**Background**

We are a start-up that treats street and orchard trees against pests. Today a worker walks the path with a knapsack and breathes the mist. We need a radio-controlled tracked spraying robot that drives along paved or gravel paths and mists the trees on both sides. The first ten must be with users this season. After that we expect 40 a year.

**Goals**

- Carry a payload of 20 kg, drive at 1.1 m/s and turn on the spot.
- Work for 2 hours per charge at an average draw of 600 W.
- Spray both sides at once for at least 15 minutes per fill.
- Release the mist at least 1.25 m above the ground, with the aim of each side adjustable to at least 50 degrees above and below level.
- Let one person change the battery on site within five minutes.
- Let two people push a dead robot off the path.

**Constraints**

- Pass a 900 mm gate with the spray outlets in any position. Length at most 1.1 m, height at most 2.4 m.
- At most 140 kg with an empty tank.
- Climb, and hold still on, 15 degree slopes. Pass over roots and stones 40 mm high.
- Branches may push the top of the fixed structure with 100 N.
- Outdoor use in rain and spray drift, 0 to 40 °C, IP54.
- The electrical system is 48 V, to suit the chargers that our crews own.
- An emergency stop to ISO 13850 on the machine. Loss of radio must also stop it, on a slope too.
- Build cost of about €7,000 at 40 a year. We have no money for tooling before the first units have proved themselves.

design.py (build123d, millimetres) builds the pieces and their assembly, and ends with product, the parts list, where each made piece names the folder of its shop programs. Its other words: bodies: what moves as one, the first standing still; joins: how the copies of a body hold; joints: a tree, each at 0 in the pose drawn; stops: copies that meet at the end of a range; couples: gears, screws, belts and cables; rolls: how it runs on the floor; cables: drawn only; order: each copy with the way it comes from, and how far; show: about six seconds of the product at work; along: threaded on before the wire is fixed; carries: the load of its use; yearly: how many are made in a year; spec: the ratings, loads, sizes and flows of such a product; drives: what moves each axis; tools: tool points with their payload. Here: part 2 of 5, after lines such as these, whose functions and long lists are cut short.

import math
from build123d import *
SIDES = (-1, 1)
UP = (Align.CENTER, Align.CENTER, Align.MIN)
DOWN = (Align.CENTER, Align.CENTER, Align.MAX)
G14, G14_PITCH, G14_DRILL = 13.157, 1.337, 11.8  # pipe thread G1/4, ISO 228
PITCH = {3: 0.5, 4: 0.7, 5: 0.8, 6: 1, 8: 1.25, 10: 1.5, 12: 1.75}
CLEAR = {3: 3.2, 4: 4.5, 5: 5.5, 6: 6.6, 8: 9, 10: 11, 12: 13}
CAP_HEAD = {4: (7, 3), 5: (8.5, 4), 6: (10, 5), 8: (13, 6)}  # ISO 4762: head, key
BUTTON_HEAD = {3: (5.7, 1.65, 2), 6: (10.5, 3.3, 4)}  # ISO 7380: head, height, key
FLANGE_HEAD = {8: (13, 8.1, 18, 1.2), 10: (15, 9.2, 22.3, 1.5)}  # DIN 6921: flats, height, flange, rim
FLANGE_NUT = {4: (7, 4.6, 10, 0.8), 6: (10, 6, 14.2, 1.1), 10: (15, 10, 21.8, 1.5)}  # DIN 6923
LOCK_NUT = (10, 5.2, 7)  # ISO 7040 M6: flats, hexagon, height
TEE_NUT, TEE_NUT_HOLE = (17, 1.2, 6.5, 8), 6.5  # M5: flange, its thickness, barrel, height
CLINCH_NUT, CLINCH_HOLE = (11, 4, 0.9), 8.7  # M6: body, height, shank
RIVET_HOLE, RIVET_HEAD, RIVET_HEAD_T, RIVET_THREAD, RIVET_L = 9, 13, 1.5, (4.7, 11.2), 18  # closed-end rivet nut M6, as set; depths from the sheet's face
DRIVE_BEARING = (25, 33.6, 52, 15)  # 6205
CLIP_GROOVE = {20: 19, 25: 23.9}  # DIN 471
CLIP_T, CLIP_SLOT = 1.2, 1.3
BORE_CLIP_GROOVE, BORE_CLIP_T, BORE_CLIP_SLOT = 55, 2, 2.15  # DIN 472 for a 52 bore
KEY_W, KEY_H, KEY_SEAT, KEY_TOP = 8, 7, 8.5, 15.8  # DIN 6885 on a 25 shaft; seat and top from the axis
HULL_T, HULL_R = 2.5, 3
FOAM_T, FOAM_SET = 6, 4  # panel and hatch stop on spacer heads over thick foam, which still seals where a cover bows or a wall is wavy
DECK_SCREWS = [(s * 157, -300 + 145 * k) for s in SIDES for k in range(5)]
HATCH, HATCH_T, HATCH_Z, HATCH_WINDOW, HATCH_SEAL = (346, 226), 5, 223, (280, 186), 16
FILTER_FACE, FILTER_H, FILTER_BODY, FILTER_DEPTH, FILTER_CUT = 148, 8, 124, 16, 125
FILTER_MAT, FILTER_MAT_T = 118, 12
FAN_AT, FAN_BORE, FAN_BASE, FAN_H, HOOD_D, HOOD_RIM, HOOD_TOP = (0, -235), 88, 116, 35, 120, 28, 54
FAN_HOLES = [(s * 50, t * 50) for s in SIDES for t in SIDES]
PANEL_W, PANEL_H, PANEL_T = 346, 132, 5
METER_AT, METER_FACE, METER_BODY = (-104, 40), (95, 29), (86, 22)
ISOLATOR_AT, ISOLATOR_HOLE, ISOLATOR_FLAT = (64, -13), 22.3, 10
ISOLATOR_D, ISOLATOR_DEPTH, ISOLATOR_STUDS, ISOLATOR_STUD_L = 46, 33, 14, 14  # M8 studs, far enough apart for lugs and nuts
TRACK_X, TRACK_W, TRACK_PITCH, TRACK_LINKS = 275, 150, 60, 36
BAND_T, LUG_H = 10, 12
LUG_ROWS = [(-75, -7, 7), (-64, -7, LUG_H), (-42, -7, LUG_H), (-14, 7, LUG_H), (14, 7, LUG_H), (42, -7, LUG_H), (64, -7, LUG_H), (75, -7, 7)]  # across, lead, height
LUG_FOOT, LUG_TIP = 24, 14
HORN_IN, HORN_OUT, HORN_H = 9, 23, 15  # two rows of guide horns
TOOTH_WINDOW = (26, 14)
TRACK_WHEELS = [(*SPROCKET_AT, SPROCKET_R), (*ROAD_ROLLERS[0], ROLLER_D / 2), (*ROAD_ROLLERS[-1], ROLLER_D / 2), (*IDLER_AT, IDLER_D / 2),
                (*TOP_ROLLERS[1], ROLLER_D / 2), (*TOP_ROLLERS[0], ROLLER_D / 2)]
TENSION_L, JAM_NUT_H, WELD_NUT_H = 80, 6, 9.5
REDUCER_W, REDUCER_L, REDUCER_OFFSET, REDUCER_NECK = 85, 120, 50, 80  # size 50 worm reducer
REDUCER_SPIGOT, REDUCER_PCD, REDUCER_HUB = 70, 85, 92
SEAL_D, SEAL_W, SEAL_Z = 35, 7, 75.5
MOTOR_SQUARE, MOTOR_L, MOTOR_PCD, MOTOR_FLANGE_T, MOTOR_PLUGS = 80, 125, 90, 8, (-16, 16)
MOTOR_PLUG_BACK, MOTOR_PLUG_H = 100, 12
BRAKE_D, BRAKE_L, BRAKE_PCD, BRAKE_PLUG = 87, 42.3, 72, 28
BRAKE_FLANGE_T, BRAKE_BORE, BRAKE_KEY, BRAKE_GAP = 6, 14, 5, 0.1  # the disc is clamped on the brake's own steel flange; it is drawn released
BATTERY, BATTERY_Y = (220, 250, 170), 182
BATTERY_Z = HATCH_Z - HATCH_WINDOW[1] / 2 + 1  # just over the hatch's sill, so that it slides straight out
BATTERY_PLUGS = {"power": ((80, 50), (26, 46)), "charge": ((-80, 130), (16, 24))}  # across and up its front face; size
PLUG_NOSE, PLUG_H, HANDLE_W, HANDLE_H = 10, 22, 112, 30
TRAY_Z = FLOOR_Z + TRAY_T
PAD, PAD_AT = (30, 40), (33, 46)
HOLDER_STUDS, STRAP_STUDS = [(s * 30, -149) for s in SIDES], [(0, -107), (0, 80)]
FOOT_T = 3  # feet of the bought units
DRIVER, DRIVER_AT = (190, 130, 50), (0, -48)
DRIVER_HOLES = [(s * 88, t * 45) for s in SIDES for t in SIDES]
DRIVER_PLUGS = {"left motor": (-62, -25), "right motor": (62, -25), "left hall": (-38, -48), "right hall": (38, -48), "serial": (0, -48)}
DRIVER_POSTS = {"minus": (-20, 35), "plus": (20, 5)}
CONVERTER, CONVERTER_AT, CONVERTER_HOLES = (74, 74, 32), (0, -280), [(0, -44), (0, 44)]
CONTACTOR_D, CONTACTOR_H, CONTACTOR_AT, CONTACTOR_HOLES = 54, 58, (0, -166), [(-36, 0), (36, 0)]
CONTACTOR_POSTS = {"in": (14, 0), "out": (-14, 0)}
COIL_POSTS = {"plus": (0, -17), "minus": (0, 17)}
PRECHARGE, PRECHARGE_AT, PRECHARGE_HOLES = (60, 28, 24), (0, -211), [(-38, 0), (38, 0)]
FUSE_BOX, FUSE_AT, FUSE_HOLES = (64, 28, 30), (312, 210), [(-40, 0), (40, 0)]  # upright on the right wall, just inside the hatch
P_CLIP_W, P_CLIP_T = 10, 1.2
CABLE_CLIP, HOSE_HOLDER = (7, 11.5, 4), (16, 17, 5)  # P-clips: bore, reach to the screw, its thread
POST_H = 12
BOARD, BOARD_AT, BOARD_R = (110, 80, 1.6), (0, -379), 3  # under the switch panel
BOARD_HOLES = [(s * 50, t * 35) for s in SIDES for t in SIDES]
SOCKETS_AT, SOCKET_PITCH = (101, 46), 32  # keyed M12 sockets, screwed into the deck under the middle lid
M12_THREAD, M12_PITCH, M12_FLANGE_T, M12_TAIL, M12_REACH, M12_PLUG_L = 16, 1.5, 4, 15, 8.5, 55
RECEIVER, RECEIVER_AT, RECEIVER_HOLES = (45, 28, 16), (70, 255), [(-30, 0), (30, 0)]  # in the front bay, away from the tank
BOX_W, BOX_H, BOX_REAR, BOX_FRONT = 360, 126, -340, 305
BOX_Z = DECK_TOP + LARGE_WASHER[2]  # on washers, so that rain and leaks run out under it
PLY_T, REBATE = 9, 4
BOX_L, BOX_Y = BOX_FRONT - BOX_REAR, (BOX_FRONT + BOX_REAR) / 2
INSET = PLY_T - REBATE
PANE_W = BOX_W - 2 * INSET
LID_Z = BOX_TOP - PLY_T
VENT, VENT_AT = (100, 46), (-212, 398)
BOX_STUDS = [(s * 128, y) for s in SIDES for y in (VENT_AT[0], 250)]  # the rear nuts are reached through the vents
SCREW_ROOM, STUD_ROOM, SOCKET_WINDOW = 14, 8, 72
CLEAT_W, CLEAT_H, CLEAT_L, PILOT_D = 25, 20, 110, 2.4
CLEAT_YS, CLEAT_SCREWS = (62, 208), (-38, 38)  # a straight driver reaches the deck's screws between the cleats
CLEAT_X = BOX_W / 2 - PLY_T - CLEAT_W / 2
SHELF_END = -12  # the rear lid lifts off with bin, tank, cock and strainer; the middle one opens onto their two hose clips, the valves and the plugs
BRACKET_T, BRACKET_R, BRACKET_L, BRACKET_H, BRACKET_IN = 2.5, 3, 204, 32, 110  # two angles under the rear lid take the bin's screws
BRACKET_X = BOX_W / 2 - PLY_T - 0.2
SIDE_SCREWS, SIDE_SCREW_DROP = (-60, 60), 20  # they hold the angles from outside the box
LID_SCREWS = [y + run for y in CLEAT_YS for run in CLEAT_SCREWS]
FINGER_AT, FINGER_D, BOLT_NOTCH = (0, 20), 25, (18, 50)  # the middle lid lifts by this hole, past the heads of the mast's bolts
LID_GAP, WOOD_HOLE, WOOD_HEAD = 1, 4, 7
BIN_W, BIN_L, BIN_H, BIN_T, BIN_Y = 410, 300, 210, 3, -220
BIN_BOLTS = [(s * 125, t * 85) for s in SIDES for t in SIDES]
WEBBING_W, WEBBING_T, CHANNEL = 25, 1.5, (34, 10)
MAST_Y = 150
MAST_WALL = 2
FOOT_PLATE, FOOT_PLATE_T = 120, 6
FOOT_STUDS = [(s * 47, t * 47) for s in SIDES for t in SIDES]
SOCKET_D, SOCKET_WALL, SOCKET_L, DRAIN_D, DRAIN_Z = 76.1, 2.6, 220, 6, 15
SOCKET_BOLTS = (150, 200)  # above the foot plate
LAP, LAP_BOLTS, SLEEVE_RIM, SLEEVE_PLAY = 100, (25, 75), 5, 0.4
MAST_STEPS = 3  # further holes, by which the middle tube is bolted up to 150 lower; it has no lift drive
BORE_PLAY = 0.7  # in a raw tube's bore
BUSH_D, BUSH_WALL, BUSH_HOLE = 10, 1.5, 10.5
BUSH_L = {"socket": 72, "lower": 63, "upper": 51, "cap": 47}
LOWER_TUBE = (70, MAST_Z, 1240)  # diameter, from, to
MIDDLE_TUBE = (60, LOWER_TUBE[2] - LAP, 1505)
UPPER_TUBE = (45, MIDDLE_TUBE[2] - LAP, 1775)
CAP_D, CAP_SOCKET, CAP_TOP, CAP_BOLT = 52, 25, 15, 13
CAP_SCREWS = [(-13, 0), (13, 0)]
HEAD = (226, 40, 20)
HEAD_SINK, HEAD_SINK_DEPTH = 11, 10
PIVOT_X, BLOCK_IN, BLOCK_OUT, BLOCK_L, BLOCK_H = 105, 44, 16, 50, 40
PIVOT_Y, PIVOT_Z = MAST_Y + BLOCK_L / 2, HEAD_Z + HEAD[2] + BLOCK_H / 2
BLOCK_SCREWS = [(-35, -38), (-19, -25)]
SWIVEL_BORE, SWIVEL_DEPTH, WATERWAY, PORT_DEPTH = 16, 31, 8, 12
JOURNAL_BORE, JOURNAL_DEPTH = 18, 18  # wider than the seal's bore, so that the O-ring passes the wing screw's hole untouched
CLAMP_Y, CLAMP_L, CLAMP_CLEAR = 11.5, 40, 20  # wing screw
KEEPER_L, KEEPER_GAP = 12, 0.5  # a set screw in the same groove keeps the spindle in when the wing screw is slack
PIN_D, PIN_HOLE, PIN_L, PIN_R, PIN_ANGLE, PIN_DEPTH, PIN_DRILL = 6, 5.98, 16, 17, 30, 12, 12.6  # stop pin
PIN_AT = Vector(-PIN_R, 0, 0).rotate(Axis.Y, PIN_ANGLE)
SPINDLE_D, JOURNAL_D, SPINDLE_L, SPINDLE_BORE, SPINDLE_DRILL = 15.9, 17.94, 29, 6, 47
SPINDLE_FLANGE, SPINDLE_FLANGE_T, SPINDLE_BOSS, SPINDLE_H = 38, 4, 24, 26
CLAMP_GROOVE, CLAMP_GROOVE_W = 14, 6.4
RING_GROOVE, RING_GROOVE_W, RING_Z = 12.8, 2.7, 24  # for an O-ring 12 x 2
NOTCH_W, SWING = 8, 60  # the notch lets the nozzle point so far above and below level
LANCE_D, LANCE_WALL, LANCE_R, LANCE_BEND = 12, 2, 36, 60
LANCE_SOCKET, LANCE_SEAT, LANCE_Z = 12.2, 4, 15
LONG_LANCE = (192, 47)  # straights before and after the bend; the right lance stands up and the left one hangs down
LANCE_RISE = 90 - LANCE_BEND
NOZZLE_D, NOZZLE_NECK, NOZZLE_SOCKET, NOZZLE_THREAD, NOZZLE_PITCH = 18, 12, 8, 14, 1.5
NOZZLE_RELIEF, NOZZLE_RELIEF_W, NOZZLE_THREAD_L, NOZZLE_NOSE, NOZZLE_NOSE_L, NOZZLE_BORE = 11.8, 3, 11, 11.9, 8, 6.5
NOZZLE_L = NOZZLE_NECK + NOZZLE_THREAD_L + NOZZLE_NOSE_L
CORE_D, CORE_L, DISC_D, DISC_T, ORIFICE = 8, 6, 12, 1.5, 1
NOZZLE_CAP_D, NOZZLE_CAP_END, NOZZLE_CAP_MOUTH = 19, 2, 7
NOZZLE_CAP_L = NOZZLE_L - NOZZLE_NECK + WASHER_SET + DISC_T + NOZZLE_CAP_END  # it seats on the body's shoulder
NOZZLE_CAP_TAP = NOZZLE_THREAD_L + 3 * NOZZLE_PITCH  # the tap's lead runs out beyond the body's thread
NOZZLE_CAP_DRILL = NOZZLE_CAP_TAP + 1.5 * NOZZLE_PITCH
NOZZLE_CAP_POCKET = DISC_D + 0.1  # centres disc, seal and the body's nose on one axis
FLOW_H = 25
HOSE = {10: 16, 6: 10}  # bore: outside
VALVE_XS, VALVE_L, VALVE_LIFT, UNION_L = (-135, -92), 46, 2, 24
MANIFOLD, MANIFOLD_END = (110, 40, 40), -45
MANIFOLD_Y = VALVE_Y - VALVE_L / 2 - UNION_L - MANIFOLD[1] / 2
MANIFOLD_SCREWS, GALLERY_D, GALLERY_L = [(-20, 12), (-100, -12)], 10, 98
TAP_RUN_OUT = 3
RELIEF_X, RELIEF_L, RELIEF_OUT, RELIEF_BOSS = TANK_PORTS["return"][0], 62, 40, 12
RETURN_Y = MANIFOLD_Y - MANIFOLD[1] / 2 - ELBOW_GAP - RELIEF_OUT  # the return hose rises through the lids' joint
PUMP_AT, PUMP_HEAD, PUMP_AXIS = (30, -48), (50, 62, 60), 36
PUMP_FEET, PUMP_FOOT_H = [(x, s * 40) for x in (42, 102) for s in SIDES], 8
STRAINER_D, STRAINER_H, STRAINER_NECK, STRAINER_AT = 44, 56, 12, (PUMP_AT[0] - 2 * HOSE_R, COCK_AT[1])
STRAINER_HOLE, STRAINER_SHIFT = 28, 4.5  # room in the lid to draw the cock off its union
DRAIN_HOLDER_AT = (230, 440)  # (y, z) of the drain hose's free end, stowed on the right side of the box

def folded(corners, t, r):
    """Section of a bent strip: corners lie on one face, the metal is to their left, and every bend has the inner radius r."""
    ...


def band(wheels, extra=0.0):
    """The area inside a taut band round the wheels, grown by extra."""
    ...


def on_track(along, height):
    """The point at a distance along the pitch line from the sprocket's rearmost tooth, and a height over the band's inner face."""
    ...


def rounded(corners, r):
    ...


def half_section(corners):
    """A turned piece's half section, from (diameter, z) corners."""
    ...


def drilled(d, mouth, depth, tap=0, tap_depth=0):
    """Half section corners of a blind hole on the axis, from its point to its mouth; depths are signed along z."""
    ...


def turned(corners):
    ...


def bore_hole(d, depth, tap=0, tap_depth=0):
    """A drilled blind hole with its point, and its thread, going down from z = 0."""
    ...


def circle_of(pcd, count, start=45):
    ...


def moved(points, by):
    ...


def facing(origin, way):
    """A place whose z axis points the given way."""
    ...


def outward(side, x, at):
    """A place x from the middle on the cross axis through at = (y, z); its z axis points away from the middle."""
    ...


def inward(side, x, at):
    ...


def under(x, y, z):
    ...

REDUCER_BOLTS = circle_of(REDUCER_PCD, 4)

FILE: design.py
def make_battery_pad():
    with BuildPart() as pad:
        with BuildSketch():
            RectangleRounded(*PAD, 2)
        extrude(amount=FOAM_T)
    return pad.part


def make_control_board():
    with BuildPart() as board:
        with BuildSketch():
            RectangleRounded(*BOARD[:2], BOARD_R)
            with Locations(*BOARD_HOLES):
                Circle(CLEAR[3] / 2, mode=Mode.SUBTRACT)
        extrude(amount=BOARD[2])
    return board.part


# ---- Pump box; the walls are drawn lying on their outer face

def on_side(y, z):
    return y - BOX_Y, z - BOX_Z - BOX_H / 2


DRAIN_SCREW_AT = (DRAIN_HOLDER_AT[0], DRAIN_HOLDER_AT[1] - HOSE_HOLDER[1])


def make_left_box_side():
    with BuildPart() as side:
        Box(BOX_L, BOX_H, INSET, align=UP)
        Box(BOX_L - 2 * PLY_T, BOX_H - 2 * PLY_T, PLY_T, align=UP)  # rebated all round
        with BuildSketch():
            with Locations(on_side(*VENT_AT)):
                RectangleRounded(*VENT, 12)
            with Locations(*[on_side(BIN_Y + y, LID_Z - SIDE_SCREW_DROP) for y in SIDE_SCREWS]):
                Circle(CLEAR[6] / 2)
        extrude(amount=PLY_T, mode=Mode.SUBTRACT)
    return side.part


def make_right_box_side():
    with BuildPart() as side:
        add(mirror(make_left_box_side(), Plane.YZ, mode=Mode.PRIVATE))
        along, up = on_side(*DRAIN_SCREW_AT)
        with Locations((-along, up)):
            Hole(TEE_NUT_HOLE / 2)
    return side.part


def make_box_end():
    with BuildPart() as end:
        Box(PANE_W, BOX_H, INSET, align=UP)
        Box(PANE_W, BOX_H - 2 * PLY_T, PLY_T, align=UP)  # rebated for floor and lid
    return end.part


PUMP_SCREWS, MANIFOLD_PLACES, RECEIVER_SCREWS = moved(PUMP_FEET, PUMP_AT), moved(MANIFOLD_SCREWS, (MANIFOLD_END, MANIFOLD_Y)), moved(RECEIVER_HOLES, RECEIVER_AT)
FLOOR_SCREWS = PUMP_SCREWS + MANIFOLD_PLACES + RECEIVER_SCREWS


def make_box_floor():
    with BuildPart() as floor:
        with BuildSketch():
            with Locations((0, BOX_Y)):
                Rectangle(PANE_W, BOX_L - 2 * INSET)
            for at, width in (((0, MAST_Y), FOOT_PLATE + 4), (FAN_AT, HOOD_D + 4), (SOCKETS_AT, SOCKET_WINDOW)):
                with Locations(at):
                    RectangleRounded(width, width, 8, mode=Mode.SUBTRACT)
            for d, places in ((SCREW_ROOM, DECK_SCREWS), (STUD_ROOM, BOX_STUDS), (TEE_NUT_HOLE, FLOOR_SCREWS)):
                with Locations(*places):
                    Circle(d / 2, mode=Mode.SUBTRACT)
        extrude(amount=PLY_T)
    return floor.part


def lid(start, end):
    """A lid between two joints; the lids meet round the mast and the hoses."""
    with BuildPart() as pane:
        with BuildSketch():
            with Locations((0, (start + end) / 2)):
                Rectangle(PANE_W - LID_GAP, end - start - LID_GAP)
            for x, y, d in ((0, MAST_Y, SOCKET_D + 3.9), (VALVE_XS[0], MAST_Y, HOSE[10] + 2), (VALVE_XS[1], MAST_Y, HOSE[6] + 2), (RELIEF_X, RETURN_Y, HOSE[6] + 2)):
                with Locations((x, y)):
                    Circle(d / 2, mode=Mode.SUBTRACT)
        extrude(amount=PLY_T)
        for y in LID_SCREWS:
            if start < y < end:
                with Locations(*[(s * CLEAT_X, y, PLY_T) for s in SIDES]):
                    CounterSinkHole(WOOD_HOLE / 2, WOOD_HEAD / 2, counter_sink_angle=90)
    return pane.part


def make_rear_lid():
    with BuildPart() as pane:
        add(lid(BOX_REAR + INSET, SHELF_END))
        for d, places in ((CLEAR[6], moved(BIN_BOLTS, (0, BIN_Y))), (STRAINER_HOLE, moved([STRAINER_AT], (0, STRAINER_SHIFT)))):
            with Locations(*places):
                Hole(d / 2)
    return pane.part


def make_middle_lid():
    with BuildPart() as pane:
        add(lid(SHELF_END, MAST_Y))
        with BuildSketch():
            with Locations((0, MAST_Y)):
                SlotOverall(2 * BOLT_NOTCH[1], BOLT_NOTCH[0], rotation=90)
            with Locations(FINGER_AT):
                Circle(FINGER_D / 2)
        extrude(amount=PLY_T, mode=Mode.SUBTRACT)
    return pane.part


def make_front_lid():
    return lid(MAST_Y, BOX_FRONT - INSET)


def make_cleat():
    with BuildPart() as cleat:
        Box(CLEAT_W, CLEAT_L, CLEAT_H, align=DOWN)
        with Locations(*[(0, y) for y in CLEAT_SCREWS]):
            Hole(PILOT_D / 2)
    return cleat.part


BRACKET_NUTS = [under(x, y, -BRACKET_T) for x, y in BIN_BOLTS if x > 0] + [inward(1, BRACKET_X - BRACKET_T, (y, -SIDE_SCREW_DROP)) for y in SIDE_SCREWS]


def make_lid_bracket():
    with BuildPart() as bracket:
        with BuildSketch(Plane.XZ):
            add(folded([(BRACKET_X, -BRACKET_H), (BRACKET_X, 0), (BRACKET_IN, 0)], BRACKET_T, BRACKET_R))
        extrude(amount=BRACKET_L / 2, both=True)
        with Locations(*BRACKET_NUTS):
            Hole(CLINCH_HOLE / 2, BRACKET_T)
    return bracket.part


def make_manifold():
    length, width, height = MANIFOLD
    with BuildPart() as block:
        Box(length, width, height, align=(Align.MAX, Align.CENTER, Align.MIN))
        with Locations(facing((0, 0, FLOW_H), (1, 0, 0))):
            add(bore_hole(GALLERY_D, GALLERY_L), mode=Mode.SUBTRACT)
            add(bore_hole(G14_DRILL, PORT_DEPTH + TAP_RUN_OUT, G14, PORT_DEPTH), mode=Mode.SUBTRACT)
        with Locations(*[facing((x - MANIFOLD_END, s * width / 2, FLOW_H), (0, s, 0)) for x, s in ((VALVE_XS[0], 1), (VALVE_XS[1], 1), (RELIEF_X, -1))]):
            add(bore_hole(G14_DRILL, width / 2, G14, PORT_DEPTH), mode=Mode.SUBTRACT)
        with Locations(*MANIFOLD_SCREWS):
            Hole(CLEAR[5] / 2)
    return block.part


# ---- Mast

def bolt_way(d):
    """The holes for a cross bolt in a piece d across: wide for its bush on the panel's side, narrow on the far side."""
    with BuildPart() as way:
        with Locations(facing((0, 0, 0), (0, -1, 0))):
            Cylinder(BUSH_HOLE / 2, d, align=UP)
            Cylinder(CLEAR[6] / 2, d, align=DOWN)
    return way.part


def make_bush(joint):
    with BuildPart() as bush:
        Cylinder(BUSH_D / 2, BUSH_L[joint], align=UP)
        Hole(BUSH_D / 2 - BUSH_WALL)
    return bush.part


def cross_drilled(d, wall, length, heights):
    with BuildPart() as tube:
        Cylinder(d / 2, length, align=UP)
        Hole(d / 2 - wall)
        with Locations(*[(0, 0, z) for z in heights]):
            add(bolt_way(d), mode=Mode.SUBTRACT)
    return tube.part


def tube_holes(tube):
    """Heights of the cross bolts in a mast tube."""
    length = tube[2] - tube[1]
    steps = MAST_STEPS if tube is MIDDLE_TUBE else 0
    below = SOCKET_BOLTS if tube is LOWER_TUBE else [LAP - LAP_BOLTS[1] + k * (LAP_BOLTS[1] - LAP_BOLTS[0]) for k in range(len(LAP_BOLTS) + steps)]
    return [*below, *[length - z for z in ((CAP_BOLT,) if tube is UPPER_TUBE else LAP_BOLTS)]]


def mast_tube(tube):
    return cross_drilled(tube[0], MAST_WALL, tube[2] - tube[1], tube_holes(tube))


def make_lower_mast_tube():
    with BuildPart() as tube:
        add(mast_tube(LOWER_TUBE))
        with Locations(facing((0, 0, DRAIN_Z), (0, 1, 0))):  # through both walls, in line with the socket's drain: it empties the mast and the gap round it
            Hole(DRAIN_D / 2)
    return tube.part


def make_middle_mast_tube():
    return mast_tube(MIDDLE_TUBE)


def make_upper_mast_tube():
    return mast_tube(UPPER_TUBE)


def make_foot_plate():
    with BuildPart() as plate:
        with BuildSketch():
            RectangleRounded(FOOT_PLATE, FOOT_PLATE, 10)
            with Locations(*FOOT_STUDS):
                Circle(CLEAR[6] / 2, mode=Mode.SUBTRACT)
        extrude(amount=FOOT_PLATE_T)
    return plate.part


def make_foot_socket():
    with BuildPart() as socket:
        add(cross_drilled(SOCKET_D, SOCKET_WALL, SOCKET_L, SOCKET_BOLTS))
        with Locations(facing((0, SOCKET_D / 2, DRAIN_Z), (0, 1, 0))):
            Hole(DRAIN_D / 2, 2 * SOCKET_WALL)
    return socket.part


def sleeve_sizes(outer, inner):
    """Rim, outside and bore of the sleeve between two mast tubes."""
    return outer[0], outer[0] - 2 * MAST_WALL - BORE_PLAY, inner[0] + SLEEVE_PLAY


def sleeve(outer, inner):
    collar, outside, bore = sleeve_sizes(outer, inner)
    with BuildPart() as bush:
        revolve(half_section([(bore, -LAP), (outside - 2, -LAP), (outside, 1 - LAP), (outside, 0), (collar, 0), (collar, SLEEVE_RIM), (bore + 2, SLEEVE_RIM),
                              (bore, SLEEVE_RIM - 1)]), Axis.Z)
        with Locations(*[(0, 0, -z) for z in LAP_BOLTS]):
            add(bolt_way(outside), mode=Mode.SUBTRACT)
    return bush.part


def make_lower_sleeve():
    return sleeve(LOWER_TUBE, MIDDLE_TUBE)


def make_upper_sleeve():
    return sleeve(MIDDLE_TUBE, UPPER_TUBE)


def make_mast_cap():
    bore = UPPER_TUBE[0] + SLEEVE_PLAY
    with BuildPart() as cap:
        revolve(half_section([(0, 0), (bore, 0), (bore, 0.5 - CAP_SOCKET), (bore + 1, -CAP_SOCKET), (CAP_D - 1, -CAP_SOCKET), (CAP_D, 0.5 - CAP_SOCKET), (CAP_D, CAP_TOP), (0, CAP_TOP)]), Axis.Z)
        with Locations((0, 0, -CAP_BOLT)):
            add(bolt_way(CAP_D), mode=Mode.SUBTRACT)
        with Locations(*CAP_SCREWS):
            Hole(3)  # M6
    return cap.part


HEAD_SCREWS = [(s * (PIVOT_X + x), PIVOT_Y - MAST_Y + y) for s in SIDES for x, y in BLOCK_SCREWS]


def make_cross_head():
    with BuildPart() as head:
        with BuildSketch():
            RectangleRounded(*HEAD[:2], 5)
        extrude(amount=HEAD[2])
        with Locations(*[(x, y, HEAD[2]) for x, y in CAP_SCREWS]):
            CounterBoreHole(CLEAR[6] / 2, HEAD_SINK / 2, HEAD_SINK_DEPTH)
        with Locations(*HEAD_SCREWS):
            Hole(3)  # M6
    return head.part


# ---- Lances

def make_swivel_block():
    with BuildPart() as block:
        with Locations((-BLOCK_IN, 0)):
            Box(BLOCK_IN + BLOCK_OUT, BLOCK_L, BLOCK_H, align=(Align.MIN, Align.MAX, Align.CENTER))
        chamfer(block.edges().filter_by(Axis.Y), 3)
        with Locations(facing((0, 0, 0), (0, 1, 0))):
            add(turned([(0, 0), (JOURNAL_BORE + 1, 0), (JOURNAL_BORE, -0.5), (JOURNAL_BORE, -JOURNAL_DEPTH), (SWIVEL_BORE, -JOURNAL_DEPTH - 1), (SWIVEL_BORE, -SWIVEL_DEPTH),
                        (0, -SWIVEL_DEPTH)]), mode=Mode.SUBTRACT)
        with Locations(facing((0, -BLOCK_L, 0), (0, -1, 0))):
            CounterBoreHole(G14_DRILL / 2, G14 / 2, PORT_DEPTH)  # G1/4
        with Locations(facing(PIN_AT, (0, 1, 0))):
            add(bore_hole(PIN_HOLE, PIN_DRILL), mode=Mode.SUBTRACT)
        with Locations(facing((-BLOCK_IN, -CLAMP_Y, 0), (-1, 0, 0))):
            Hole(3, BLOCK_IN)  # M6 for the wing screw
            add(bore_hole(CLEAR[6], CLAMP_CLEAR), mode=Mode.SUBTRACT)
        with Locations((0, -CLAMP_Y, BLOCK_H / 2)):
            Hole(3, BLOCK_H / 2)  # M6 for the keeper screw
        with Locations(*BLOCK_SCREWS):
            Hole(CLEAR[6] / 2)
    return block.part


NOTCH_SPAN = SWING - math.degrees(2 * math.asin((NOTCH_W - PIN_D) / 4 / PIN_R))


def stop_notch():
    with BuildSketch() as notch:
        SlotArc(CenterArc((0, 0), PIN_R, PIN_ANGLE - LANCE_RISE - NOTCH_SPAN, 2 * NOTCH_SPAN, mode=Mode.PRIVATE), NOTCH_W)
    return notch.sketch


def spindle_groove(d, root, width, middle):
    return [(d, -middle - width / 2), (root, -middle - width / 2), (root, width / 2 - middle), (d, width / 2 - middle)]


def make_spindle():
    with BuildPart() as spindle:
        revolve(half_section([*drilled(SPINDLE_BORE, -SPINDLE_L, SPINDLE_DRILL), (SPINDLE_D - 2, -SPINDLE_L), (SPINDLE_D, 1 - SPINDLE_L),
                              *spindle_groove(SPINDLE_D, RING_GROOVE, RING_GROOVE_W, RING_Z), (SPINDLE_D, 0.5 - JOURNAL_DEPTH), (JOURNAL_D, 1.5 - JOURNAL_DEPTH),
                              *spindle_groove(JOURNAL_D, CLAMP_GROOVE, CLAMP_GROOVE_W, CLAMP_Y), (JOURNAL_D, 0), (SPINDLE_FLANGE, 0), (SPINDLE_FLANGE, SPINDLE_FLANGE_T),
                              (SPINDLE_BOSS, SPINDLE_FLANGE_T), (SPINDLE_BOSS, SPINDLE_H - 1), (SPINDLE_BOSS - 2, SPINDLE_H), (0, SPINDLE_H)]), Axis.Z)
        extrude(stop_notch(), amount=SPINDLE_FLANGE_T, dir=(0, 0, 1), mode=Mode.SUBTRACT)
        with Locations(facing((0, SPINDLE_BOSS / 2, LANCE_Z), (0, 1, 0))):
            CounterBoreHole(SPINDLE_BORE / 2, LANCE_SOCKET / 2, SPINDLE_BOSS / 2 - LANCE_SEAT, SPINDLE_BOSS / 2)
    return spindle.part


def make_long_lance():  # it rises along z and bends toward x
    with BuildPart() as tube:
        with BuildLine(Plane.XZ):
            rise = Line((0, 0), (0, LONG_LANCE[0]))
            bend = JernArc(rise @ 1, rise % 1, LANCE_R, -LANCE_BEND)
            PolarLine(bend @ 1, LONG_LANCE[1], direction=bend % 1)
        with BuildSketch():
            Circle(LANCE_D / 2)
            Circle(LANCE_D / 2 - LANCE_WALL, mode=Mode.SUBTRACT)
        sweep()
    return tube.part


def make_nozzle_body():
    start, end = NOZZLE_NECK + NOZZLE_RELIEF_W, NOZZLE_NECK + NOZZLE_THREAD_L
    with BuildPart() as body:
        revolve(half_section([(LANCE_SOCKET, 0), (NOZZLE_D, 0), (NOZZLE_D, NOZZLE_NECK), (NOZZLE_RELIEF, NOZZLE_NECK), (NOZZLE_RELIEF, start), (NOZZLE_THREAD, start), (NOZZLE_THREAD, end - 1),
                              (NOZZLE_NOSE, end), (NOZZLE_NOSE, NOZZLE_L - 0.3), (NOZZLE_NOSE - 0.6, NOZZLE_L), (CORE_D, NOZZLE_L), (CORE_D, NOZZLE_L - CORE_L), (NOZZLE_BORE, NOZZLE_L - CORE_L),
                              (NOZZLE_BORE, NOZZLE_SOCKET), (LANCE_SOCKET, NOZZLE_SOCKET)]), Axis.Z)
    return body.part


def make_nozzle_cap():
    floor, core = NOZZLE_CAP_L - NOZZLE_CAP_END, NOZZLE_THREAD - NOZZLE_PITCH
    with BuildPart() as cap:
        revolve(half_section([(NOZZLE_THREAD, 0), (NOZZLE_CAP_D - 1, 0), (NOZZLE_CAP_D, 0.5), (NOZZLE_CAP_D, NOZZLE_CAP_L), (NOZZLE_CAP_MOUTH, NOZZLE_CAP_L), (NOZZLE_CAP_MOUTH, floor),
                              (NOZZLE_CAP_POCKET, floor), (NOZZLE_CAP_POCKET, NOZZLE_CAP_DRILL + 0.1), (core, NOZZLE_CAP_DRILL), (core, NOZZLE_CAP_TAP), (NOZZLE_THREAD, NOZZLE_CAP_TAP)]), Axis.Z)
    return cap.part


# ---- Standard parts

def make_cap_screw(d, length):
    with BuildPart() as screw:
        Cylinder(CAP_HEAD[d][0] / 2, d, align=UP)
        Cylinder(d / 2, length, align=DOWN)
        chamfer(screw.edges().group_by(Axis.Z)[0] + screw.edges().group_by(Axis.Z)[-1], 0.09 * d)
        with BuildSketch(Plane.XY.offset(d)):
            RegularPolygon(CAP_HEAD[d][1] / 2, 6, major_radius=False)
        extrude(amount=-0.55 * d, mode=Mode.SUBTRACT)
    return screw.part


def make_button_screw(d, length):
    head, height, key = BUTTON_HEAD[d]
    with BuildPart() as screw:
        revolve(half_section([(0, -length), (0.8 * d, -length), (d, 0.1 * d - length), (d, 0), (head, 0), (head, 0.15 * height), (0.85 * head, 0.55 * height), (0.5 * head, height), (0, height)]), Axis.Z)
        with BuildSketch(Plane.XY.offset(height)):
            RegularPolygon(key / 2, 6, major_radius=False)
        extrude(amount=-0.6 * height, mode=Mode.SUBTRACT)
    return screw.part


def make_keeper_screw():
    with BuildPart() as screw:
        Cylinder(3, KEEPER_L, align=DOWN)
        chamfer(screw.edges().group_by(Axis.Z)[0], 0.6)
        with BuildSketch():
            RegularPolygon(1.5, 6, major_radius=False)
        extrude(amount=-3.5, mode=Mode.SUBTRACT)
    return screw.part


def make_wood_screw():
    with BuildPart() as screw:
        revolve(half_section([(0, -25), (0.3, -25), (3.5, -20.8), (3.5, -1.75), (WOOD_HEAD, 0), (0, 0)]), Axis.Z)
        for turn in (0, 90):
            Box(3.6, 0.8, 1.2, rotation=(0, 0, turn), align=DOWN, mode=Mode.SUBTRACT)
    return screw.part


def hexagon(flats, height, base=0.0):
    with BuildPart() as prism:
        with BuildSketch(Plane.XY.offset(base)):
            RegularPolygon(flats / 2, 6, major_radius=False)
        extrude(amount=height)
    return prism.part


def flanged_hexagon(flats, height, flange, edge):
    with BuildPart() as head:
        revolve(half_section([(0, 0), (flange, 0), (flange, edge), (0.9 * flats, edge + 0.22 * (flange - flats)), (0, edge + 0.22 * (flange - flats))]), Axis.Z)
        add(hexagon(flats, height))
    return head.part


def make_flange_bolt(d, length):
    with BuildPart() as bolt:
        add(flanged_hexagon(*FLANGE_HEAD[d]))
        Cylinder(d / 2, length, align=DOWN)
        chamfer(bolt.edges().group_by(Axis.Z)[0], 0.6 * PITCH[d])
    return bolt.part


def make_flange_nut(d):
    with BuildPart() as nut:
        add(flanged_hexagon(*FLANGE_NUT[d]))
        Hole(d / 2)
    return nut.part


def make_lock_nut():
    flats, body, height = LOCK_NUT
    with BuildPart() as nut:
        add(hexagon(flats, body))
        Cylinder(0.45 * flats, height, align=UP)
        Hole(3)
    return nut.part


def make_thin_nut(d, flats, height):
    with BuildPart() as nut:
        add(hexagon(flats, height))
        Hole(d / 2)
    return nut.part


def make_tension_screw():
    with BuildPart() as screw:
        add(hexagon(18, 7.5))
        Cylinder(6, TENSION_L, align=DOWN)
        chamfer(screw.edges().group_by(Axis.Z)[0], 0.6)
    return screw.part


def make_weld_nut():
    with BuildPart() as nut:
        Box(19, 19, WELD_NUT_H, align=UP)
        Hole(6)
    return nut.part


def make_rivet_nut(head):
    collar, floor = 1.35 * RIVET_HOLE, 2 - RIVET_L
    with BuildPart() as nut:
        revolve(half_section([(0, -RIVET_L), (RIVET_HOLE - 1, -RIVET_L), (RIVET_HOLE, 0.5 - RIVET_L), (RIVET_HOLE, -HULL_T - 1.7), (collar, -HULL_T - 1.2), (collar, -HULL_T), (RIVET_HOLE, -HULL_T),
                              (RIVET_HOLE, 0), (RIVET_HEAD, 0), (RIVET_HEAD, head), (7.2, head), (7.2, -RIVET_THREAD[0]), (6, -RIVET_THREAD[0]), (6, floor), (0, floor)]), Axis.Z)
    return nut.part


def make_tee_nut():
    flange, t, barrel, height = TEE_NUT
    with BuildPart() as nut:  # its four prongs are left off
        Cylinder(flange / 2, t, align=UP)
        Cylinder(barrel / 2, height - t, align=DOWN)
        Hole(2.5)
    return nut.part


def make_clinch_nut():
    body, height, shank = CLINCH_NUT
    with BuildPart() as nut:
        Cylinder(body / 2, height, align=UP)
        Cylinder(CLINCH_HOLE / 2, shank, align=DOWN)
        Hole(3)
    return nut.part


def make_pin(d, length):
    with BuildPart() as pin:
        Cylinder(d / 2, length, align=UP)
        chamfer(pin.edges().group_by(Axis.Z)[-1], 0.1 * d)
    return pin.part


def make_ring(bore, outside, width):  # washers, seals, standoffs, the rings of ball bearings without their balls, and tolerance rings without their waves
    with BuildPart() as ring:
        Cylinder(outside / 2, width, align=UP)
        Hole(bore / 2)
    return ring.part


def make_shaft_circlip(d):
    inner = CLIP_GROOVE[d] / 2
    with BuildPart() as clip:
        with BuildSketch():
            with Locations((0, 0.5)):
                Circle(inner + 2.2)
            with Locations((-3.8, -inner - 1), (3.8, -inner - 1)):
                Circle(2.3)
                Circle(1, mode=Mode.SUBTRACT)
            Circle(inner, mode=Mode.SUBTRACT)
            Rectangle(3.6, d, align=(Align.CENTER, Align.MAX), mode=Mode.SUBTRACT)
        extrude(amount=CLIP_T)
    return clip.part


def make_bore_circlip():
    outer = BORE_CLIP_GROOVE / 2
    with BuildPart() as clip:
        with BuildSketch():
            Circle(outer)
            with Locations((0, -1)):
                Circle(outer - 3.7, mode=Mode.SUBTRACT)
            with Locations((-7, 5 - outer), (7, 5 - outer)):
                Circle(3)
                Circle(1.25, mode=Mode.SUBTRACT)
            Rectangle(7.6, 2 * outer, align=(Align.CENTER, Align.MAX), mode=Mode.SUBTRACT)
        extrude(amount=BORE_CLIP_T)
    return clip.part


def make_shaft_seal():
    outside = DRIVE_BEARING[2]
    with BuildPart() as seal:
        revolve(half_section([(outside, 0), (outside, SEAL_W), (SEAL_D, SEAL_W), (SEAL_D, SEAL_W - 0.6), (SEAL_D + 3, SEAL_W - 2), (SEAL_D, 2), (SEAL_D + 3, 0.4), (SEAL_D + 5, 1),
                              (SEAL_D + 4.5, SEAL_W - 2), (outside - 4, SEAL_W - 2), (outside - 4, 0)]), Axis.Z)
    return seal.part


def make_key(length):
    with BuildPart() as key:
        with BuildSketch():
            SlotOverall(length, KEY_W)
        extrude(amount=KEY_H)
    return key.part


def make_o_ring():
    with BuildPart() as ring:
        Torus((RING_GROOVE + SWIVEL_BORE) / 4, 1)
    return ring.part


def make_wing_screw():
    with BuildPart() as screw:
        Cone(6.5, 5.5, 8, align=UP)
        Cylinder(3, CLAMP_L, align=DOWN)
        with BuildSketch(Plane.XZ):
            add(rounded([(2, 1), (16.5, 8), (16.5, 17), (8, 17)], 1.5))
            mirror(about=Plane.YZ)
        extrude(amount=1.6, both=True)
    return screw.part


# ---- Track and drive units

def make_track():
    def section(link, across, corners):
        return Wire.make_polygon([(*on_track(link * TRACK_PITCH + along, height), across) for along, height in corners])

    half, window = TRACK_PITCH / 2, TOOTH_WINDOW[0] / 2
    lugs, horns, windows = [], [], []
    for link in range(TRACK_LINKS):
        lugs.append(Solid.make_loft([section(link, across, [(half + lead - LUG_FOOT / 2, BAND_T - 3), (half + lead + LUG_FOOT / 2, BAND_T - 3), (half + lead + LUG_TIP / 2, BAND_T + high),
                                                            (half + lead - LUG_TIP / 2, BAND_T + high)]) for across, lead, high in LUG_ROWS], ruled=True))
        for start in (HORN_IN, -HORN_OUT):
            horns.append(Solid.extrude(Face(section(link, start, [(half - 14, 4), (half + 14, 4), (half + 6, -HORN_H), (half - 6, -HORN_H)])), (0, 0, HORN_OUT - HORN_IN)))
        windows.append(Solid.extrude(Face(section(link, -TOOTH_WINDOW[1] / 2, [(-window, -3), (window, -3), (window - 4, BAND_T + 3), (4 - window, BAND_T + 3)])), (0, 0, TOOTH_WINDOW[1])))
    with BuildPart() as track:
        with BuildSketch():
            add(band(TRACK_WHEELS, BAND_T))
            add(band(TRACK_WHEELS), mode=Mode.SUBTRACT)
        extrude(amount=TRACK_W / 2, both=True)
        add(windows, mode=Mode.SUBTRACT)
        add(lugs + horns)
    return track.part

def make_reducer_case():
    half, neck = REDUCER_L / 2, facing((0, REDUCER_NECK, REDUCER_OFFSET), (0, 1, 0))
    with BuildPart() as case:
        with BuildSketch(Plane.YZ):
            add(rounded([(-half, -half), (half, -half), (half, REDUCER_OFFSET), (-half, REDUCER_OFFSET)], 12))
        extrude(amount=REDUCER_W / 2, both=True)
        with BuildSketch(Plane.XZ):
            with Locations((0, REDUCER_OFFSET)):
                RectangleRounded(68, 68, 12)
        extrude(amount=half, both=True)
        with Locations(Rot(0, 90, 0)):
            Cylinder(REDUCER_SPIGOT / 2, REDUCER_W + 5)
            Cylinder(39, 26, mode=Mode.SUBTRACT)
            Cylinder(20.05, REDUCER_HUB, mode=Mode.SUBTRACT)
        with Locations(*[outward(s, REDUCER_W / 2, at) for s in SIDES for at in REDUCER_BOLTS]):
            Hole(4, 16)
        with Locations(neck):
            Cylinder(38, REDUCER_NECK - half, align=DOWN)
            Box(MOTOR_SQUARE, MOTOR_SQUARE, 12, align=DOWN)
            Hole(35.025, 4)
            Hole(16.05, 42)
            Hole(11.05, 130)
        with Locations(*[neck * Pos(x, y) for x, y in circle_of(MOTOR_PCD, 4)]):
            Hole(3, 12)
    return case.part


def make_reducer_wheel():
    with BuildPart() as wheel:
        Cylinder(20, REDUCER_HUB)
        Cylinder(38, 25.8)
        Hole(DRIVE_BEARING[0] / 2)
        Box(KEY_TOP, KEY_W, REDUCER_HUB, align=(Align.MIN, Align.CENTER, Align.CENTER), mode=Mode.SUBTRACT)
    return wheel.part


def make_reducer_worm():
    with BuildPart() as worm:
        revolve(half_section([(19, 5), (32, 5), (32, 41.9), (22, 41.9), (22, 129.9), (0, 129.9), (0, 36), (19, 36)]), Axis.Z)
        Box(6, 12.3, 36, align=(Align.CENTER, Align.MIN, Align.MIN), mode=Mode.SUBTRACT)
    return worm.part


def make_motor_case():
    with BuildPart() as case:
        with BuildSketch():
            Rectangle(MOTOR_SQUARE, MOTOR_SQUARE)
            Rectangle(MOTOR_SQUARE - 2, MOTOR_SQUARE - 2, rotation=45, mode=Mode.INTERSECT)
        extrude(amount=-MOTOR_L)
        Box(MOTOR_SQUARE, MOTOR_SQUARE, MOTOR_FLANGE_T, align=DOWN)
        Cylinder(35, 3, align=UP)
        with Locations(*[(x, MOTOR_SQUARE / 2, -MOTOR_PLUG_BACK) for x in MOTOR_PLUGS]):
            Box(18, 2 * MOTOR_PLUG_H, 24)  # keyed sockets for the phases and the Hall sensors
        revolve(half_section([(0, 3), (20.1, 3), (20.1, -25), (45, -25), (45, -90), (15.1, -90), (15.1, -MOTOR_L), (0, -MOTOR_L)]), Axis.Z, mode=Mode.SUBTRACT)
        with Locations(*circle_of(MOTOR_PCD, 4)):
            Hole(CLEAR[6] / 2, MOTOR_FLANGE_T)
        with Locations(*[(x, y, -MOTOR_L) for x, y in circle_of(BRAKE_PCD, 3, -90)]):
            Cylinder(2, 12, align=UP, mode=Mode.SUBTRACT)
    return case.part


def make_motor_rotor():
    with BuildPart() as rotor:
        revolve(half_section([(0, 35), (19, 35), (19, 5), (20, 5), (20, -25.1), (44, -25.1), (44, -89.9), (15, -89.9), (15, -MOTOR_L), (BRAKE_BORE, -MOTOR_L), (BRAKE_BORE, -MOTOR_L - 28),
                              (0, -MOTOR_L - 28)]), Axis.Z)
        with Locations((0, 0, 20)):
            Box(6, 12, 25, align=(Align.CENTER, Align.MIN, Align.CENTER))  # both shaft ends come with their keys
        with Locations((0, 0, -MOTOR_L - 16)):
            Box(BRAKE_KEY, 9, 16, align=(Align.CENTER, Align.MAX, Align.CENTER))
    return rotor.part


def make_brake_body():
    plate = BRAKE_FLANGE_T + 6 + 2 * BRAKE_GAP
    with BuildPart() as body:
        revolve(half_section([(31, 0), (BRAKE_D - 1, 0), (BRAKE_D - 1, BRAKE_FLANGE_T), (31, BRAKE_FLANGE_T)]), Axis.Z)
        revolve(half_section([(25, plate), (BRAKE_D - 1, plate), (BRAKE_D - 1, plate + 5), (BRAKE_D, plate + 5), (BRAKE_D, BRAKE_L - 1), (BRAKE_D - 2, BRAKE_L), (25, BRAKE_L)]), Axis.Z)
        with Locations(*circle_of(BRAKE_PCD, 3, 90)):
            Cylinder(4, plate + 1, align=UP)
            Hole(2.15)
        with Locations((0, -BRAKE_D / 2, BRAKE_PLUG)):
            Box(14, 14, 12)
    return body.part


def make_brake_disc():
    with BuildPart() as disc:
        Cylinder(31, 6, align=UP)
        Cylinder(12, 18, align=UP)
        Hole(BRAKE_BORE / 2)
        Box(BRAKE_KEY, 9.3, 18, align=(Align.CENTER, Align.MIN, Align.MIN), mode=Mode.SUBTRACT)
    return disc.part


# ---- Electrics

def on_battery(x, z):
    return Plane((x, BATTERY[1] / 2, z), x_dir=(-1, 0, 0), z_dir=(0, 1, 0)).location


def plug_nose(size):
    """A cut corner lets the plug in one way round only."""
    with BuildSketch() as nose:
        Rectangle(size[0] - 4, size[1] - 4)
        chamfer(nose.vertices().sort_by(Axis((0, 0, 0), (1, 1, 0)))[-1], 4)
    return nose.sketch


def make_battery():
    with BuildPart() as pack:
        Box(*BATTERY, align=UP)
        fillet(pack.edges(), 5)
        with Locations(on_battery(0, BATTERY[2] / 2)):
            Box(HANDLE_W, 20, HANDLE_H, align=UP)
            Box(HANDLE_W - 20, 20, HANDLE_H - 8, align=UP, mode=Mode.SUBTRACT)
        for at, size in BATTERY_PLUGS.values():
            with BuildSketch(on_battery(*at)):
                add(plug_nose(size))
            extrude(amount=-PLUG_NOSE, mode=Mode.SUBTRACT)
    return pack.part


def make_battery_plug(name):
    size = BATTERY_PLUGS[name][1]
    with BuildPart() as plug:
        Box(*size, PLUG_H, align=UP)
        fillet(plug.edges().filter_by(Axis.Z), 2)
        extrude(plug_nose(size), amount=PLUG_NOSE - 0.5, dir=(0, 0, -1))
    return plug.part


def make_battery_strap():  # bought plain; the fitter melts the two holes for the floor's studs
    r = 5
    y, low, floor = BATTERY[1] / 2 - r, BATTERY_Z - TRAY_Z + r, WEBBING_T + r
    high = low + BATTERY[2] - 2 * r
    corners = [(y, high, r), (-y, high, r), (-y, floor, r), (STRAP_STUDS[1][1] + 12, floor, r), (y, low, r)]
    with BuildPart() as strap:
        with BuildSketch(Plane.YZ):
            add(band(corners, WEBBING_T))
            add(band(corners), mode=Mode.SUBTRACT)
        extrude(amount=WEBBING_W / 2, both=True)
        with Locations((0, y + r + 0.5, high - 30)):
            Box(WEBBING_W + 6, 9, 40, align=(Align.CENTER, Align.MIN, Align.CENTER))  # cam buckle
        with Locations(*[(*at, WEBBING_T) for at in STRAP_STUDS]):
            Hole(CLEAR[6] / 2, WEBBING_T)
    return strap.part


def footed(size, holes, foot, screw=4):
    """A box-shaped unit on a foot plate with holes for its studs or screws."""
    with BuildPart() as unit:
        Box(*size, align=UP)
        fillet(unit.edges().filter_by(Axis.Z), 3)
        Box(*foot, FOOT_T, align=UP)
        with Locations(*holes):
            Hole(CLEAR[screw] / 2)
    return unit.part


def make_motor_driver():
    with BuildPart() as driver:
        add(footed((DRIVER[0] - 32, DRIVER[1], DRIVER[2] - POST_H), DRIVER_HOLES, DRIVER[:2]))
        with Locations(*[(x, y, DRIVER[2]) for x, y in DRIVER_PLUGS.values()]):
            Box(20, 14, POST_H, align=DOWN)
        with Locations(*[(x, y, DRIVER[2]) for x, y in DRIVER_POSTS.values()]):
            Cylinder(9, POST_H, align=DOWN)
    return driver.part


def make_converter():
    with BuildPart() as converter:
        add(footed(CONVERTER, CONVERTER_HOLES, (20, CONVERTER[1] + 26)))
        with Locations((0, 0, CONVERTER[2])):
            with GridLocations(8, 0, 8, 1):
                Box(4, CONVERTER[1] - 28, 8, align=DOWN, mode=Mode.SUBTRACT)  # cooling fins
    return converter.part


def make_contactor():
    with BuildPart() as contactor:
        Cylinder(CONTACTOR_D / 2, CONTACTOR_H, align=UP)
        Box(CONTACTOR_D + 32, 18, FOOT_T, align=UP)
        with Locations(*CONTACTOR_HOLES):
            Hole(CLEAR[4] / 2)
        for d, posts in ((16, CONTACTOR_POSTS), (8, COIL_POSTS)):
            with Locations(*[(x, y, CONTACTOR_H) for x, y in posts.values()]):
                Cylinder(d / 2, POST_H, align=UP)
    return contactor.part


def make_precharge_unit():
    return footed(PRECHARGE, PRECHARGE_HOLES, (PRECHARGE[0] + 28, 16))


def make_main_fuse():
    return footed(FUSE_BOX, FUSE_HOLES, (FUSE_BOX[0] + 28, 16))


def make_receiver():
    with BuildPart() as receiver:
        add(footed(RECEIVER, RECEIVER_HOLES, (RECEIVER[0] + 28, 16), 5))
        with Locations((-15, 6, RECEIVER[2])):
            Cylinder(1.5, 60, align=UP)  # aerial
    return receiver.part


def make_m12_socket():  # its contacts and keyway are left off
    floor = M12_FLANGE_T - M12_REACH - 0.5
    with BuildPart() as socket:
        add(hexagon(19, M12_FLANGE_T))
        Cylinder(M12_THREAD / 2, M12_TAIL, align=DOWN)
        with Locations((0, 0, floor)):
            Cylinder(6, M12_TAIL, align=UP, mode=Mode.SUBTRACT)
    return socket.part


def make_m12_plug():  # its threaded ring and its body are drawn as one
    top = M12_PLUG_L - M12_REACH
    return turned([(0, -M12_REACH), (11, -M12_REACH), (12, 0.5 - M12_REACH), (12, 0), (20, 0), (20, 14), (19, 14), (19, top - 8), (13, top), (0, top)])


def make_hull_fan():
    collar, hood = FAN_BORE + 4, HOOD_D - 4
    with BuildPart() as fan:
        with BuildSketch():
            RectangleRounded(FAN_BASE, FAN_BASE, 6)
            with Locations(*FAN_HOLES):
                Circle(CLEAR[4] / 2, mode=Mode.SUBTRACT)
        extrude(amount=FOOT_T)
        Cylinder(collar / 2, FAN_H, align=UP)  # a collar and a hood keep splashes out
        Hole(FAN_BORE / 2)
        revolve(half_section([(hood, HOOD_RIM), (HOOD_D, HOOD_RIM), (HOOD_D, HOOD_TOP - 3), (HOOD_D - 6, HOOD_TOP), (0, HOOD_TOP), (0, HOOD_TOP - 2), (hood - 4, HOOD_TOP - 2),
                              (hood, HOOD_TOP - 4)]), Axis.Z)
        with Locations((0, 0, HOOD_RIM + 1)):
            with PolarLocations((collar + hood) / 4, 8):
                Box((hood - collar) / 2 + 2, 2, 5, align=UP)
        Cylinder(18, 25, align=UP)  # motor, struts and blades
        with PolarLocations(FAN_BORE / 4 + 8, 4):
            Box(FAN_BORE / 2 - 14, 4, FOOT_T, align=UP)
        with Locations((0, 0, 15)):
            with PolarLocations(29, 7):
                Box(26, 14, 1.2, rotation=(45, 0, 0))
    return fan.part


def make_inlet_filter():
    with BuildPart() as grille:
        with BuildSketch():
            RectangleRounded(FILTER_FACE, FILTER_FACE, 5)
        extrude(amount=FILTER_H)
        Box(FILTER_BODY, FILTER_BODY, FILTER_DEPTH, align=DOWN)
        with Locations(*[(s * FILTER_BODY / 2, 0, -HATCH_T) for s in SIDES]):
            Box(2.2, 20, 1.5, align=DOWN)  # snap lugs
        Box(FILTER_MAT, FILTER_MAT, FILTER_MAT_T, align=DOWN, mode=Mode.SUBTRACT)
        with Locations((0, 0, -FILTER_MAT_T)):
            with GridLocations(28, 28, 4, 4):
                Box(25, 25, FILTER_DEPTH, align=DOWN, mode=Mode.SUBTRACT)
        with BuildSketch(Plane.YZ):  # louvres that slope down and outward
            with GridLocations(10, 0, 11, 1):
                Polygon((-3, 0), (5, 0), (5 - FILTER_H, FILTER_H), (-3 - FILTER_H, FILTER_H), align=None)
        extrude(amount=FILTER_MAT / 2 - 2, both=True, mode=Mode.SUBTRACT)
    return grille.part


def make_filter_mat():
    with BuildPart() as mat:
        Box(FILTER_MAT, FILTER_MAT, FILTER_MAT_T, align=DOWN)
    return mat.part


def make_drain_plug():
    with BuildPart() as vent:
        add(hexagon(17, 4))
        revolve(half_section([(0, -10), (12, -10), (12, 4), (16, 4), (16, 6.5), (13, 7.5), (0, 7.5)]), Axis.Z)
    return vent.part


def make_p_clip(bore, reach, screw):
    """The cable or hose runs along y over the origin, and the screw stands at +x."""
    outside = bore / 2 + P_CLIP_T
    with BuildPart() as clip:
        with BuildSketch(Plane.XZ):
            Rectangle(reach + P_CLIP_W / 2, 2 * P_CLIP_T, align=(Align.MIN, Align.MIN))
            with Locations((0, outside)):
                Circle(outside)
                Circle(bore / 2, mode=Mode.SUBTRACT)
        extrude(amount=P_CLIP_W / 2, both=True)
        with Locations((reach, 0)):
            Hole(CLEAR[screw] / 2)
    return clip.part


def make_battery_meter():
    with BuildPart() as meter:
        with BuildSketch():
            RectangleRounded(*METER_FACE, 3)
        extrude(amount=3)
        with BuildSketch():
            RectangleRounded(*METER_BODY, 2)
        extrude(amount=-16)
        with Locations((0, 0, 3)):
            Box(METER_FACE[0] - 14, METER_FACE[1] - 10, 0.6, align=DOWN, mode=Mode.SUBTRACT)  # display
        with Locations(*[(s * METER_BODY[0] / 2, 0, -PANEL_T) for s in SIDES]):
            Box(1.4, 10, 1.5, align=DOWN)  # snap lugs
    return meter.part


def panel_fitting(front, thread, depth, terminals):
    """A round fitting put in from the panel's front: its face as (diameter, z) corners, a threaded barrel, and two terminals behind."""
    with BuildPart() as fitting:
        revolve(half_section([(0, -depth), (thread, -depth), (thread, 0), *front]), Axis.Z)
        with Locations(*[(0, s * terminals[0], -depth) for s in SIDES]):
            Cylinder(terminals[1] / 2, terminals[2], align=DOWN)
    return fitting.part


def make_charge_socket():
    return panel_fitting([(27, 0), (27, 2.5), (23, 2.5), (23, 13), (20, 15), (0, 15)], 20, 14, (5.5, 3, 6))


def make_coil_fuse():
    return panel_fitting([(24, 0), (24, 3), (20, 3), (19, 14), (0, 14)], 15, 30, (4, 3, 6))


def make_isolator():  # it goes in from behind
    with BuildPart() as isolator:
        revolve(half_section([(0, -ISOLATOR_DEPTH), (ISOLATOR_D - 4, -ISOLATOR_DEPTH), (ISOLATOR_D, 2 - ISOLATOR_DEPTH), (ISOLATOR_D, -PANEL_T), (22, -PANEL_T), (22, 5), (8, 5), (8, 10),
                              (0, 10)]), Axis.Z)
        with Locations((ISOLATOR_FLAT, 0, -PANEL_T)):
            Box(2, 22, 2 * PANEL_T, align=(Align.MIN, Align.CENTER, Align.MIN), mode=Mode.SUBTRACT)
        with Locations((3, 0, 5)):
            Box(1, 8, 5, align=(Align.MIN, Align.CENTER, Align.MIN), mode=Mode.SUBTRACT)  # the knob is keyed on this flat
        with Locations((0, 0, 10)):
            Hole(1.5, 7)  # M3
        with Locations(*[(0, s * ISOLATOR_STUDS, -ISOLATOR_DEPTH) for s in SIDES]):
            Cylinder(4, ISOLATOR_STUD_L, align=DOWN)
        with Locations((0, 0, -ISOLATOR_DEPTH)):
            Box(16, 3, ISOLATOR_STUD_L + 2, align=DOWN)  # a barrier between the lugs
    return isolator.part


def make_isolator_knob():
    with BuildPart() as knob:
        revolve(half_section([(8, 5), (29, 5), (27, 12), (0, 12), (0, 10), (8, 10)]), Axis.Z)
        with Locations((3, 0, 5)):
            Box(2, 8, 5, align=(Align.MIN, Align.CENTER, Align.MIN))
        with Locations((0, 0, 12)):
            Box(9, 24, 10, align=UP)
        with Locations((0, 0, 22)):
            CounterBoreHole(CLEAR[3] / 2, 3.2, 9)
    return knob.part


# ---- Stop button and power button

EMERGENCY_STOP_D = 22  # threaded body in the hole
EMERGENCY_STOP_COLLAR = 29.5  # collar diameter
EMERGENCY_STOP_COLLAR_H = 11  # collar height
EMERGENCY_STOP_HEAD = 40  # mushroom head diameter
EMERGENCY_STOP_HEAD_H = 19  # head height
EMERGENCY_STOP_RISE = 39  # head's top above the panel, without a key
EMERGENCY_STOP_TRAVEL = 5  # travel to the latch
EMERGENCY_STOP_KEY_D = 0  # lock barrel in the head, 0 for twist release
EMERGENCY_STOP_PANEL = PANEL_T  # panel thickness that it is drawn for
EMERGENCY_STOP_MAX_PANEL = 5  # thickest panel
EMERGENCY_STOP_NUT = 29  # fixing ring diameter
EMERGENCY_STOP_NUT_H = 6  # fixing ring height
EMERGENCY_STOP_DEEP = 47  # depth behind the panel's front, without solder tabs
EMERGENCY_STOP_BLOCK_W = 10  # width of one contact block
EMERGENCY_STOP_BLOCK_L = 38  # length of the contact blocks
EMERGENCY_STOP_BLOCKS = 2  # contact blocks side by side
EMERGENCY_STOP_SCREW = 5.5  # head of a terminal screw, turned from behind (0: solder tabs)
EMERGENCY_STOP_TERM_W = 0  # solder tab's width (0: screw terminals)
EMERGENCY_STOP_TERM_T = 0  # solder tab's thickness
EMERGENCY_STOP_TERM_L = 0  # solder tab's length


def make_emergency_stop_body():
    with BuildPart() as body:
        Cylinder(EMERGENCY_STOP_COLLAR / 2, EMERGENCY_STOP_COLLAR_H, align=(Align.CENTER, Align.CENTER, Align.MIN))
        fillet(body.edges().group_by(Axis.Z)[-1], 1.2)
        Cylinder(EMERGENCY_STOP_D / 2, EMERGENCY_STOP_MAX_PANEL + EMERGENCY_STOP_NUT_H + 2, rotation=(180, 0, 0), align=(Align.CENTER, Align.CENTER, Align.MIN))
        with Locations((0, 0, EMERGENCY_STOP_COLLAR_H)):
            Cylinder(0.41 * EMERGENCY_STOP_D + 0.15, 2 * EMERGENCY_STOP_TRAVEL + 2, mode=Mode.SUBTRACT)  # the head's stem slides here
    return body.part


def make_emergency_stop_head():
    with BuildPart() as head:
        with Locations((0, 0, EMERGENCY_STOP_RISE - EMERGENCY_STOP_HEAD_H / 2)):
            Cylinder(EMERGENCY_STOP_HEAD / 2, EMERGENCY_STOP_HEAD_H)
        fillet(head.edges().group_by(Axis.Z)[-1], 0.5 * EMERGENCY_STOP_HEAD_H)
        fillet(head.edges().group_by(Axis.Z)[0], 1.5)
        with Locations((0, 0, EMERGENCY_STOP_COLLAR_H - 0.8)):
            Cylinder(0.41 * EMERGENCY_STOP_D, EMERGENCY_STOP_RISE - EMERGENCY_STOP_COLLAR_H - 2, align=(Align.CENTER, Align.CENTER, Align.MIN))
        if EMERGENCY_STOP_KEY_D:
            with Locations((0, 0, EMERGENCY_STOP_RISE - 1)):
                Cylinder(EMERGENCY_STOP_KEY_D / 2, 5, align=(Align.CENTER, Align.CENTER, Align.MIN))
            with Locations((0, 0, EMERGENCY_STOP_RISE + 4)):
                Box(2, 0.55 * EMERGENCY_STOP_KEY_D, 6, mode=Mode.SUBTRACT)  # keyway
        else:
            with BuildSketch(Plane.XY.offset(EMERGENCY_STOP_RISE)):  # arrows that show the way to turn
                for a in (0, 120, 240):
                    SlotArc(CenterArc((0, 0), 0.19 * EMERGENCY_STOP_HEAD, a, 60), 0.035 * EMERGENCY_STOP_HEAD)
                    with Locations(Location((0.19 * EMERGENCY_STOP_HEAD * math.cos(math.radians(a)), 0.19 * EMERGENCY_STOP_HEAD * math.sin(math.radians(a)), 0), (0, 0, a + 30))):
                        RegularPolygon(0.07 * EMERGENCY_STOP_HEAD, 3)
            extrude(amount=-0.7, mode=Mode.SUBTRACT)
    return head.part


def make_emergency_stop_nut():
    with BuildPart() as nut:
        with Locations((0, 0, -EMERGENCY_STOP_PANEL - EMERGENCY_STOP_NUT_H / 2)):
            Cylinder(EMERGENCY_STOP_NUT / 2, EMERGENCY_STOP_NUT_H)
            with PolarLocations(EMERGENCY_STOP_NUT / 2, 12):
                Cylinder(0.05 * EMERGENCY_STOP_NUT, EMERGENCY_STOP_NUT_H, mode=Mode.SUBTRACT)
            Cylinder(EMERGENCY_STOP_D / 2, EMERGENCY_STOP_NUT_H, mode=Mode.SUBTRACT)
    return nut.part


def make_emergency_stop_contacts():
    top = -EMERGENCY_STOP_MAX_PANEL - EMERGENCY_STOP_NUT_H - 2
    with BuildPart() as contacts:
        with Locations((0, 0, top - 3)):
            Box(EMERGENCY_STOP_COLLAR, EMERGENCY_STOP_COLLAR, 6)  # coupling on the body's end
        fillet(contacts.edges().filter_by(Axis.Z), 2)
        with Locations((0, 0, (top - 6 - EMERGENCY_STOP_DEEP) / 2)):
            with GridLocations(EMERGENCY_STOP_BLOCK_W, 0, EMERGENCY_STOP_BLOCKS, 1):
                Box(EMERGENCY_STOP_BLOCK_W - 0.3, EMERGENCY_STOP_BLOCK_L, EMERGENCY_STOP_DEEP + top - 6)
        if EMERGENCY_STOP_SCREW:
            with GridLocations(EMERGENCY_STOP_BLOCK_W, EMERGENCY_STOP_BLOCK_L, EMERGENCY_STOP_BLOCKS, 2):
                with Locations((0, 0, 8 - EMERGENCY_STOP_DEEP)):
                    Box(4.5, 12, 4.5, mode=Mode.SUBTRACT)  # the wire goes in at the block's end
            with GridLocations(EMERGENCY_STOP_BLOCK_W, EMERGENCY_STOP_BLOCK_L - 10, EMERGENCY_STOP_BLOCKS, 2):
                with Locations((0, 0, -EMERGENCY_STOP_DEEP)):
                    Cylinder(EMERGENCY_STOP_SCREW / 2 + 0.5, 6, mode=Mode.SUBTRACT)
                with Locations((0, 0, 2.2 - EMERGENCY_STOP_DEEP)):
                    Cylinder(EMERGENCY_STOP_SCREW / 2, 2.4)  # terminal screw, sunk
                with Locations((0, 0, 1 - EMERGENCY_STOP_DEEP)):
                    Box(EMERGENCY_STOP_SCREW, 1, 1.6, mode=Mode.SUBTRACT)
        else:
            with Locations((0, 0, -EMERGENCY_STOP_DEEP - EMERGENCY_STOP_TERM_L / 2)):
                with GridLocations(EMERGENCY_STOP_BLOCK_W, EMERGENCY_STOP_BLOCK_L - 1.6 * EMERGENCY_STOP_TERM_W, EMERGENCY_STOP_BLOCKS, 2):
                    Box(EMERGENCY_STOP_TERM_W, EMERGENCY_STOP_TERM_T, EMERGENCY_STOP_TERM_L)
    return contacts.part


PANEL_PUSH_BUTTON_BARREL = 19  # barrel thread, major diameter
PANEL_PUSH_BUTTON_HEAD = 22  # head diameter
PANEL_PUSH_BUTTON_HEAD_H = 2  # head height
PANEL_PUSH_BUTTON_BUTTON = 14.5  # button diameter
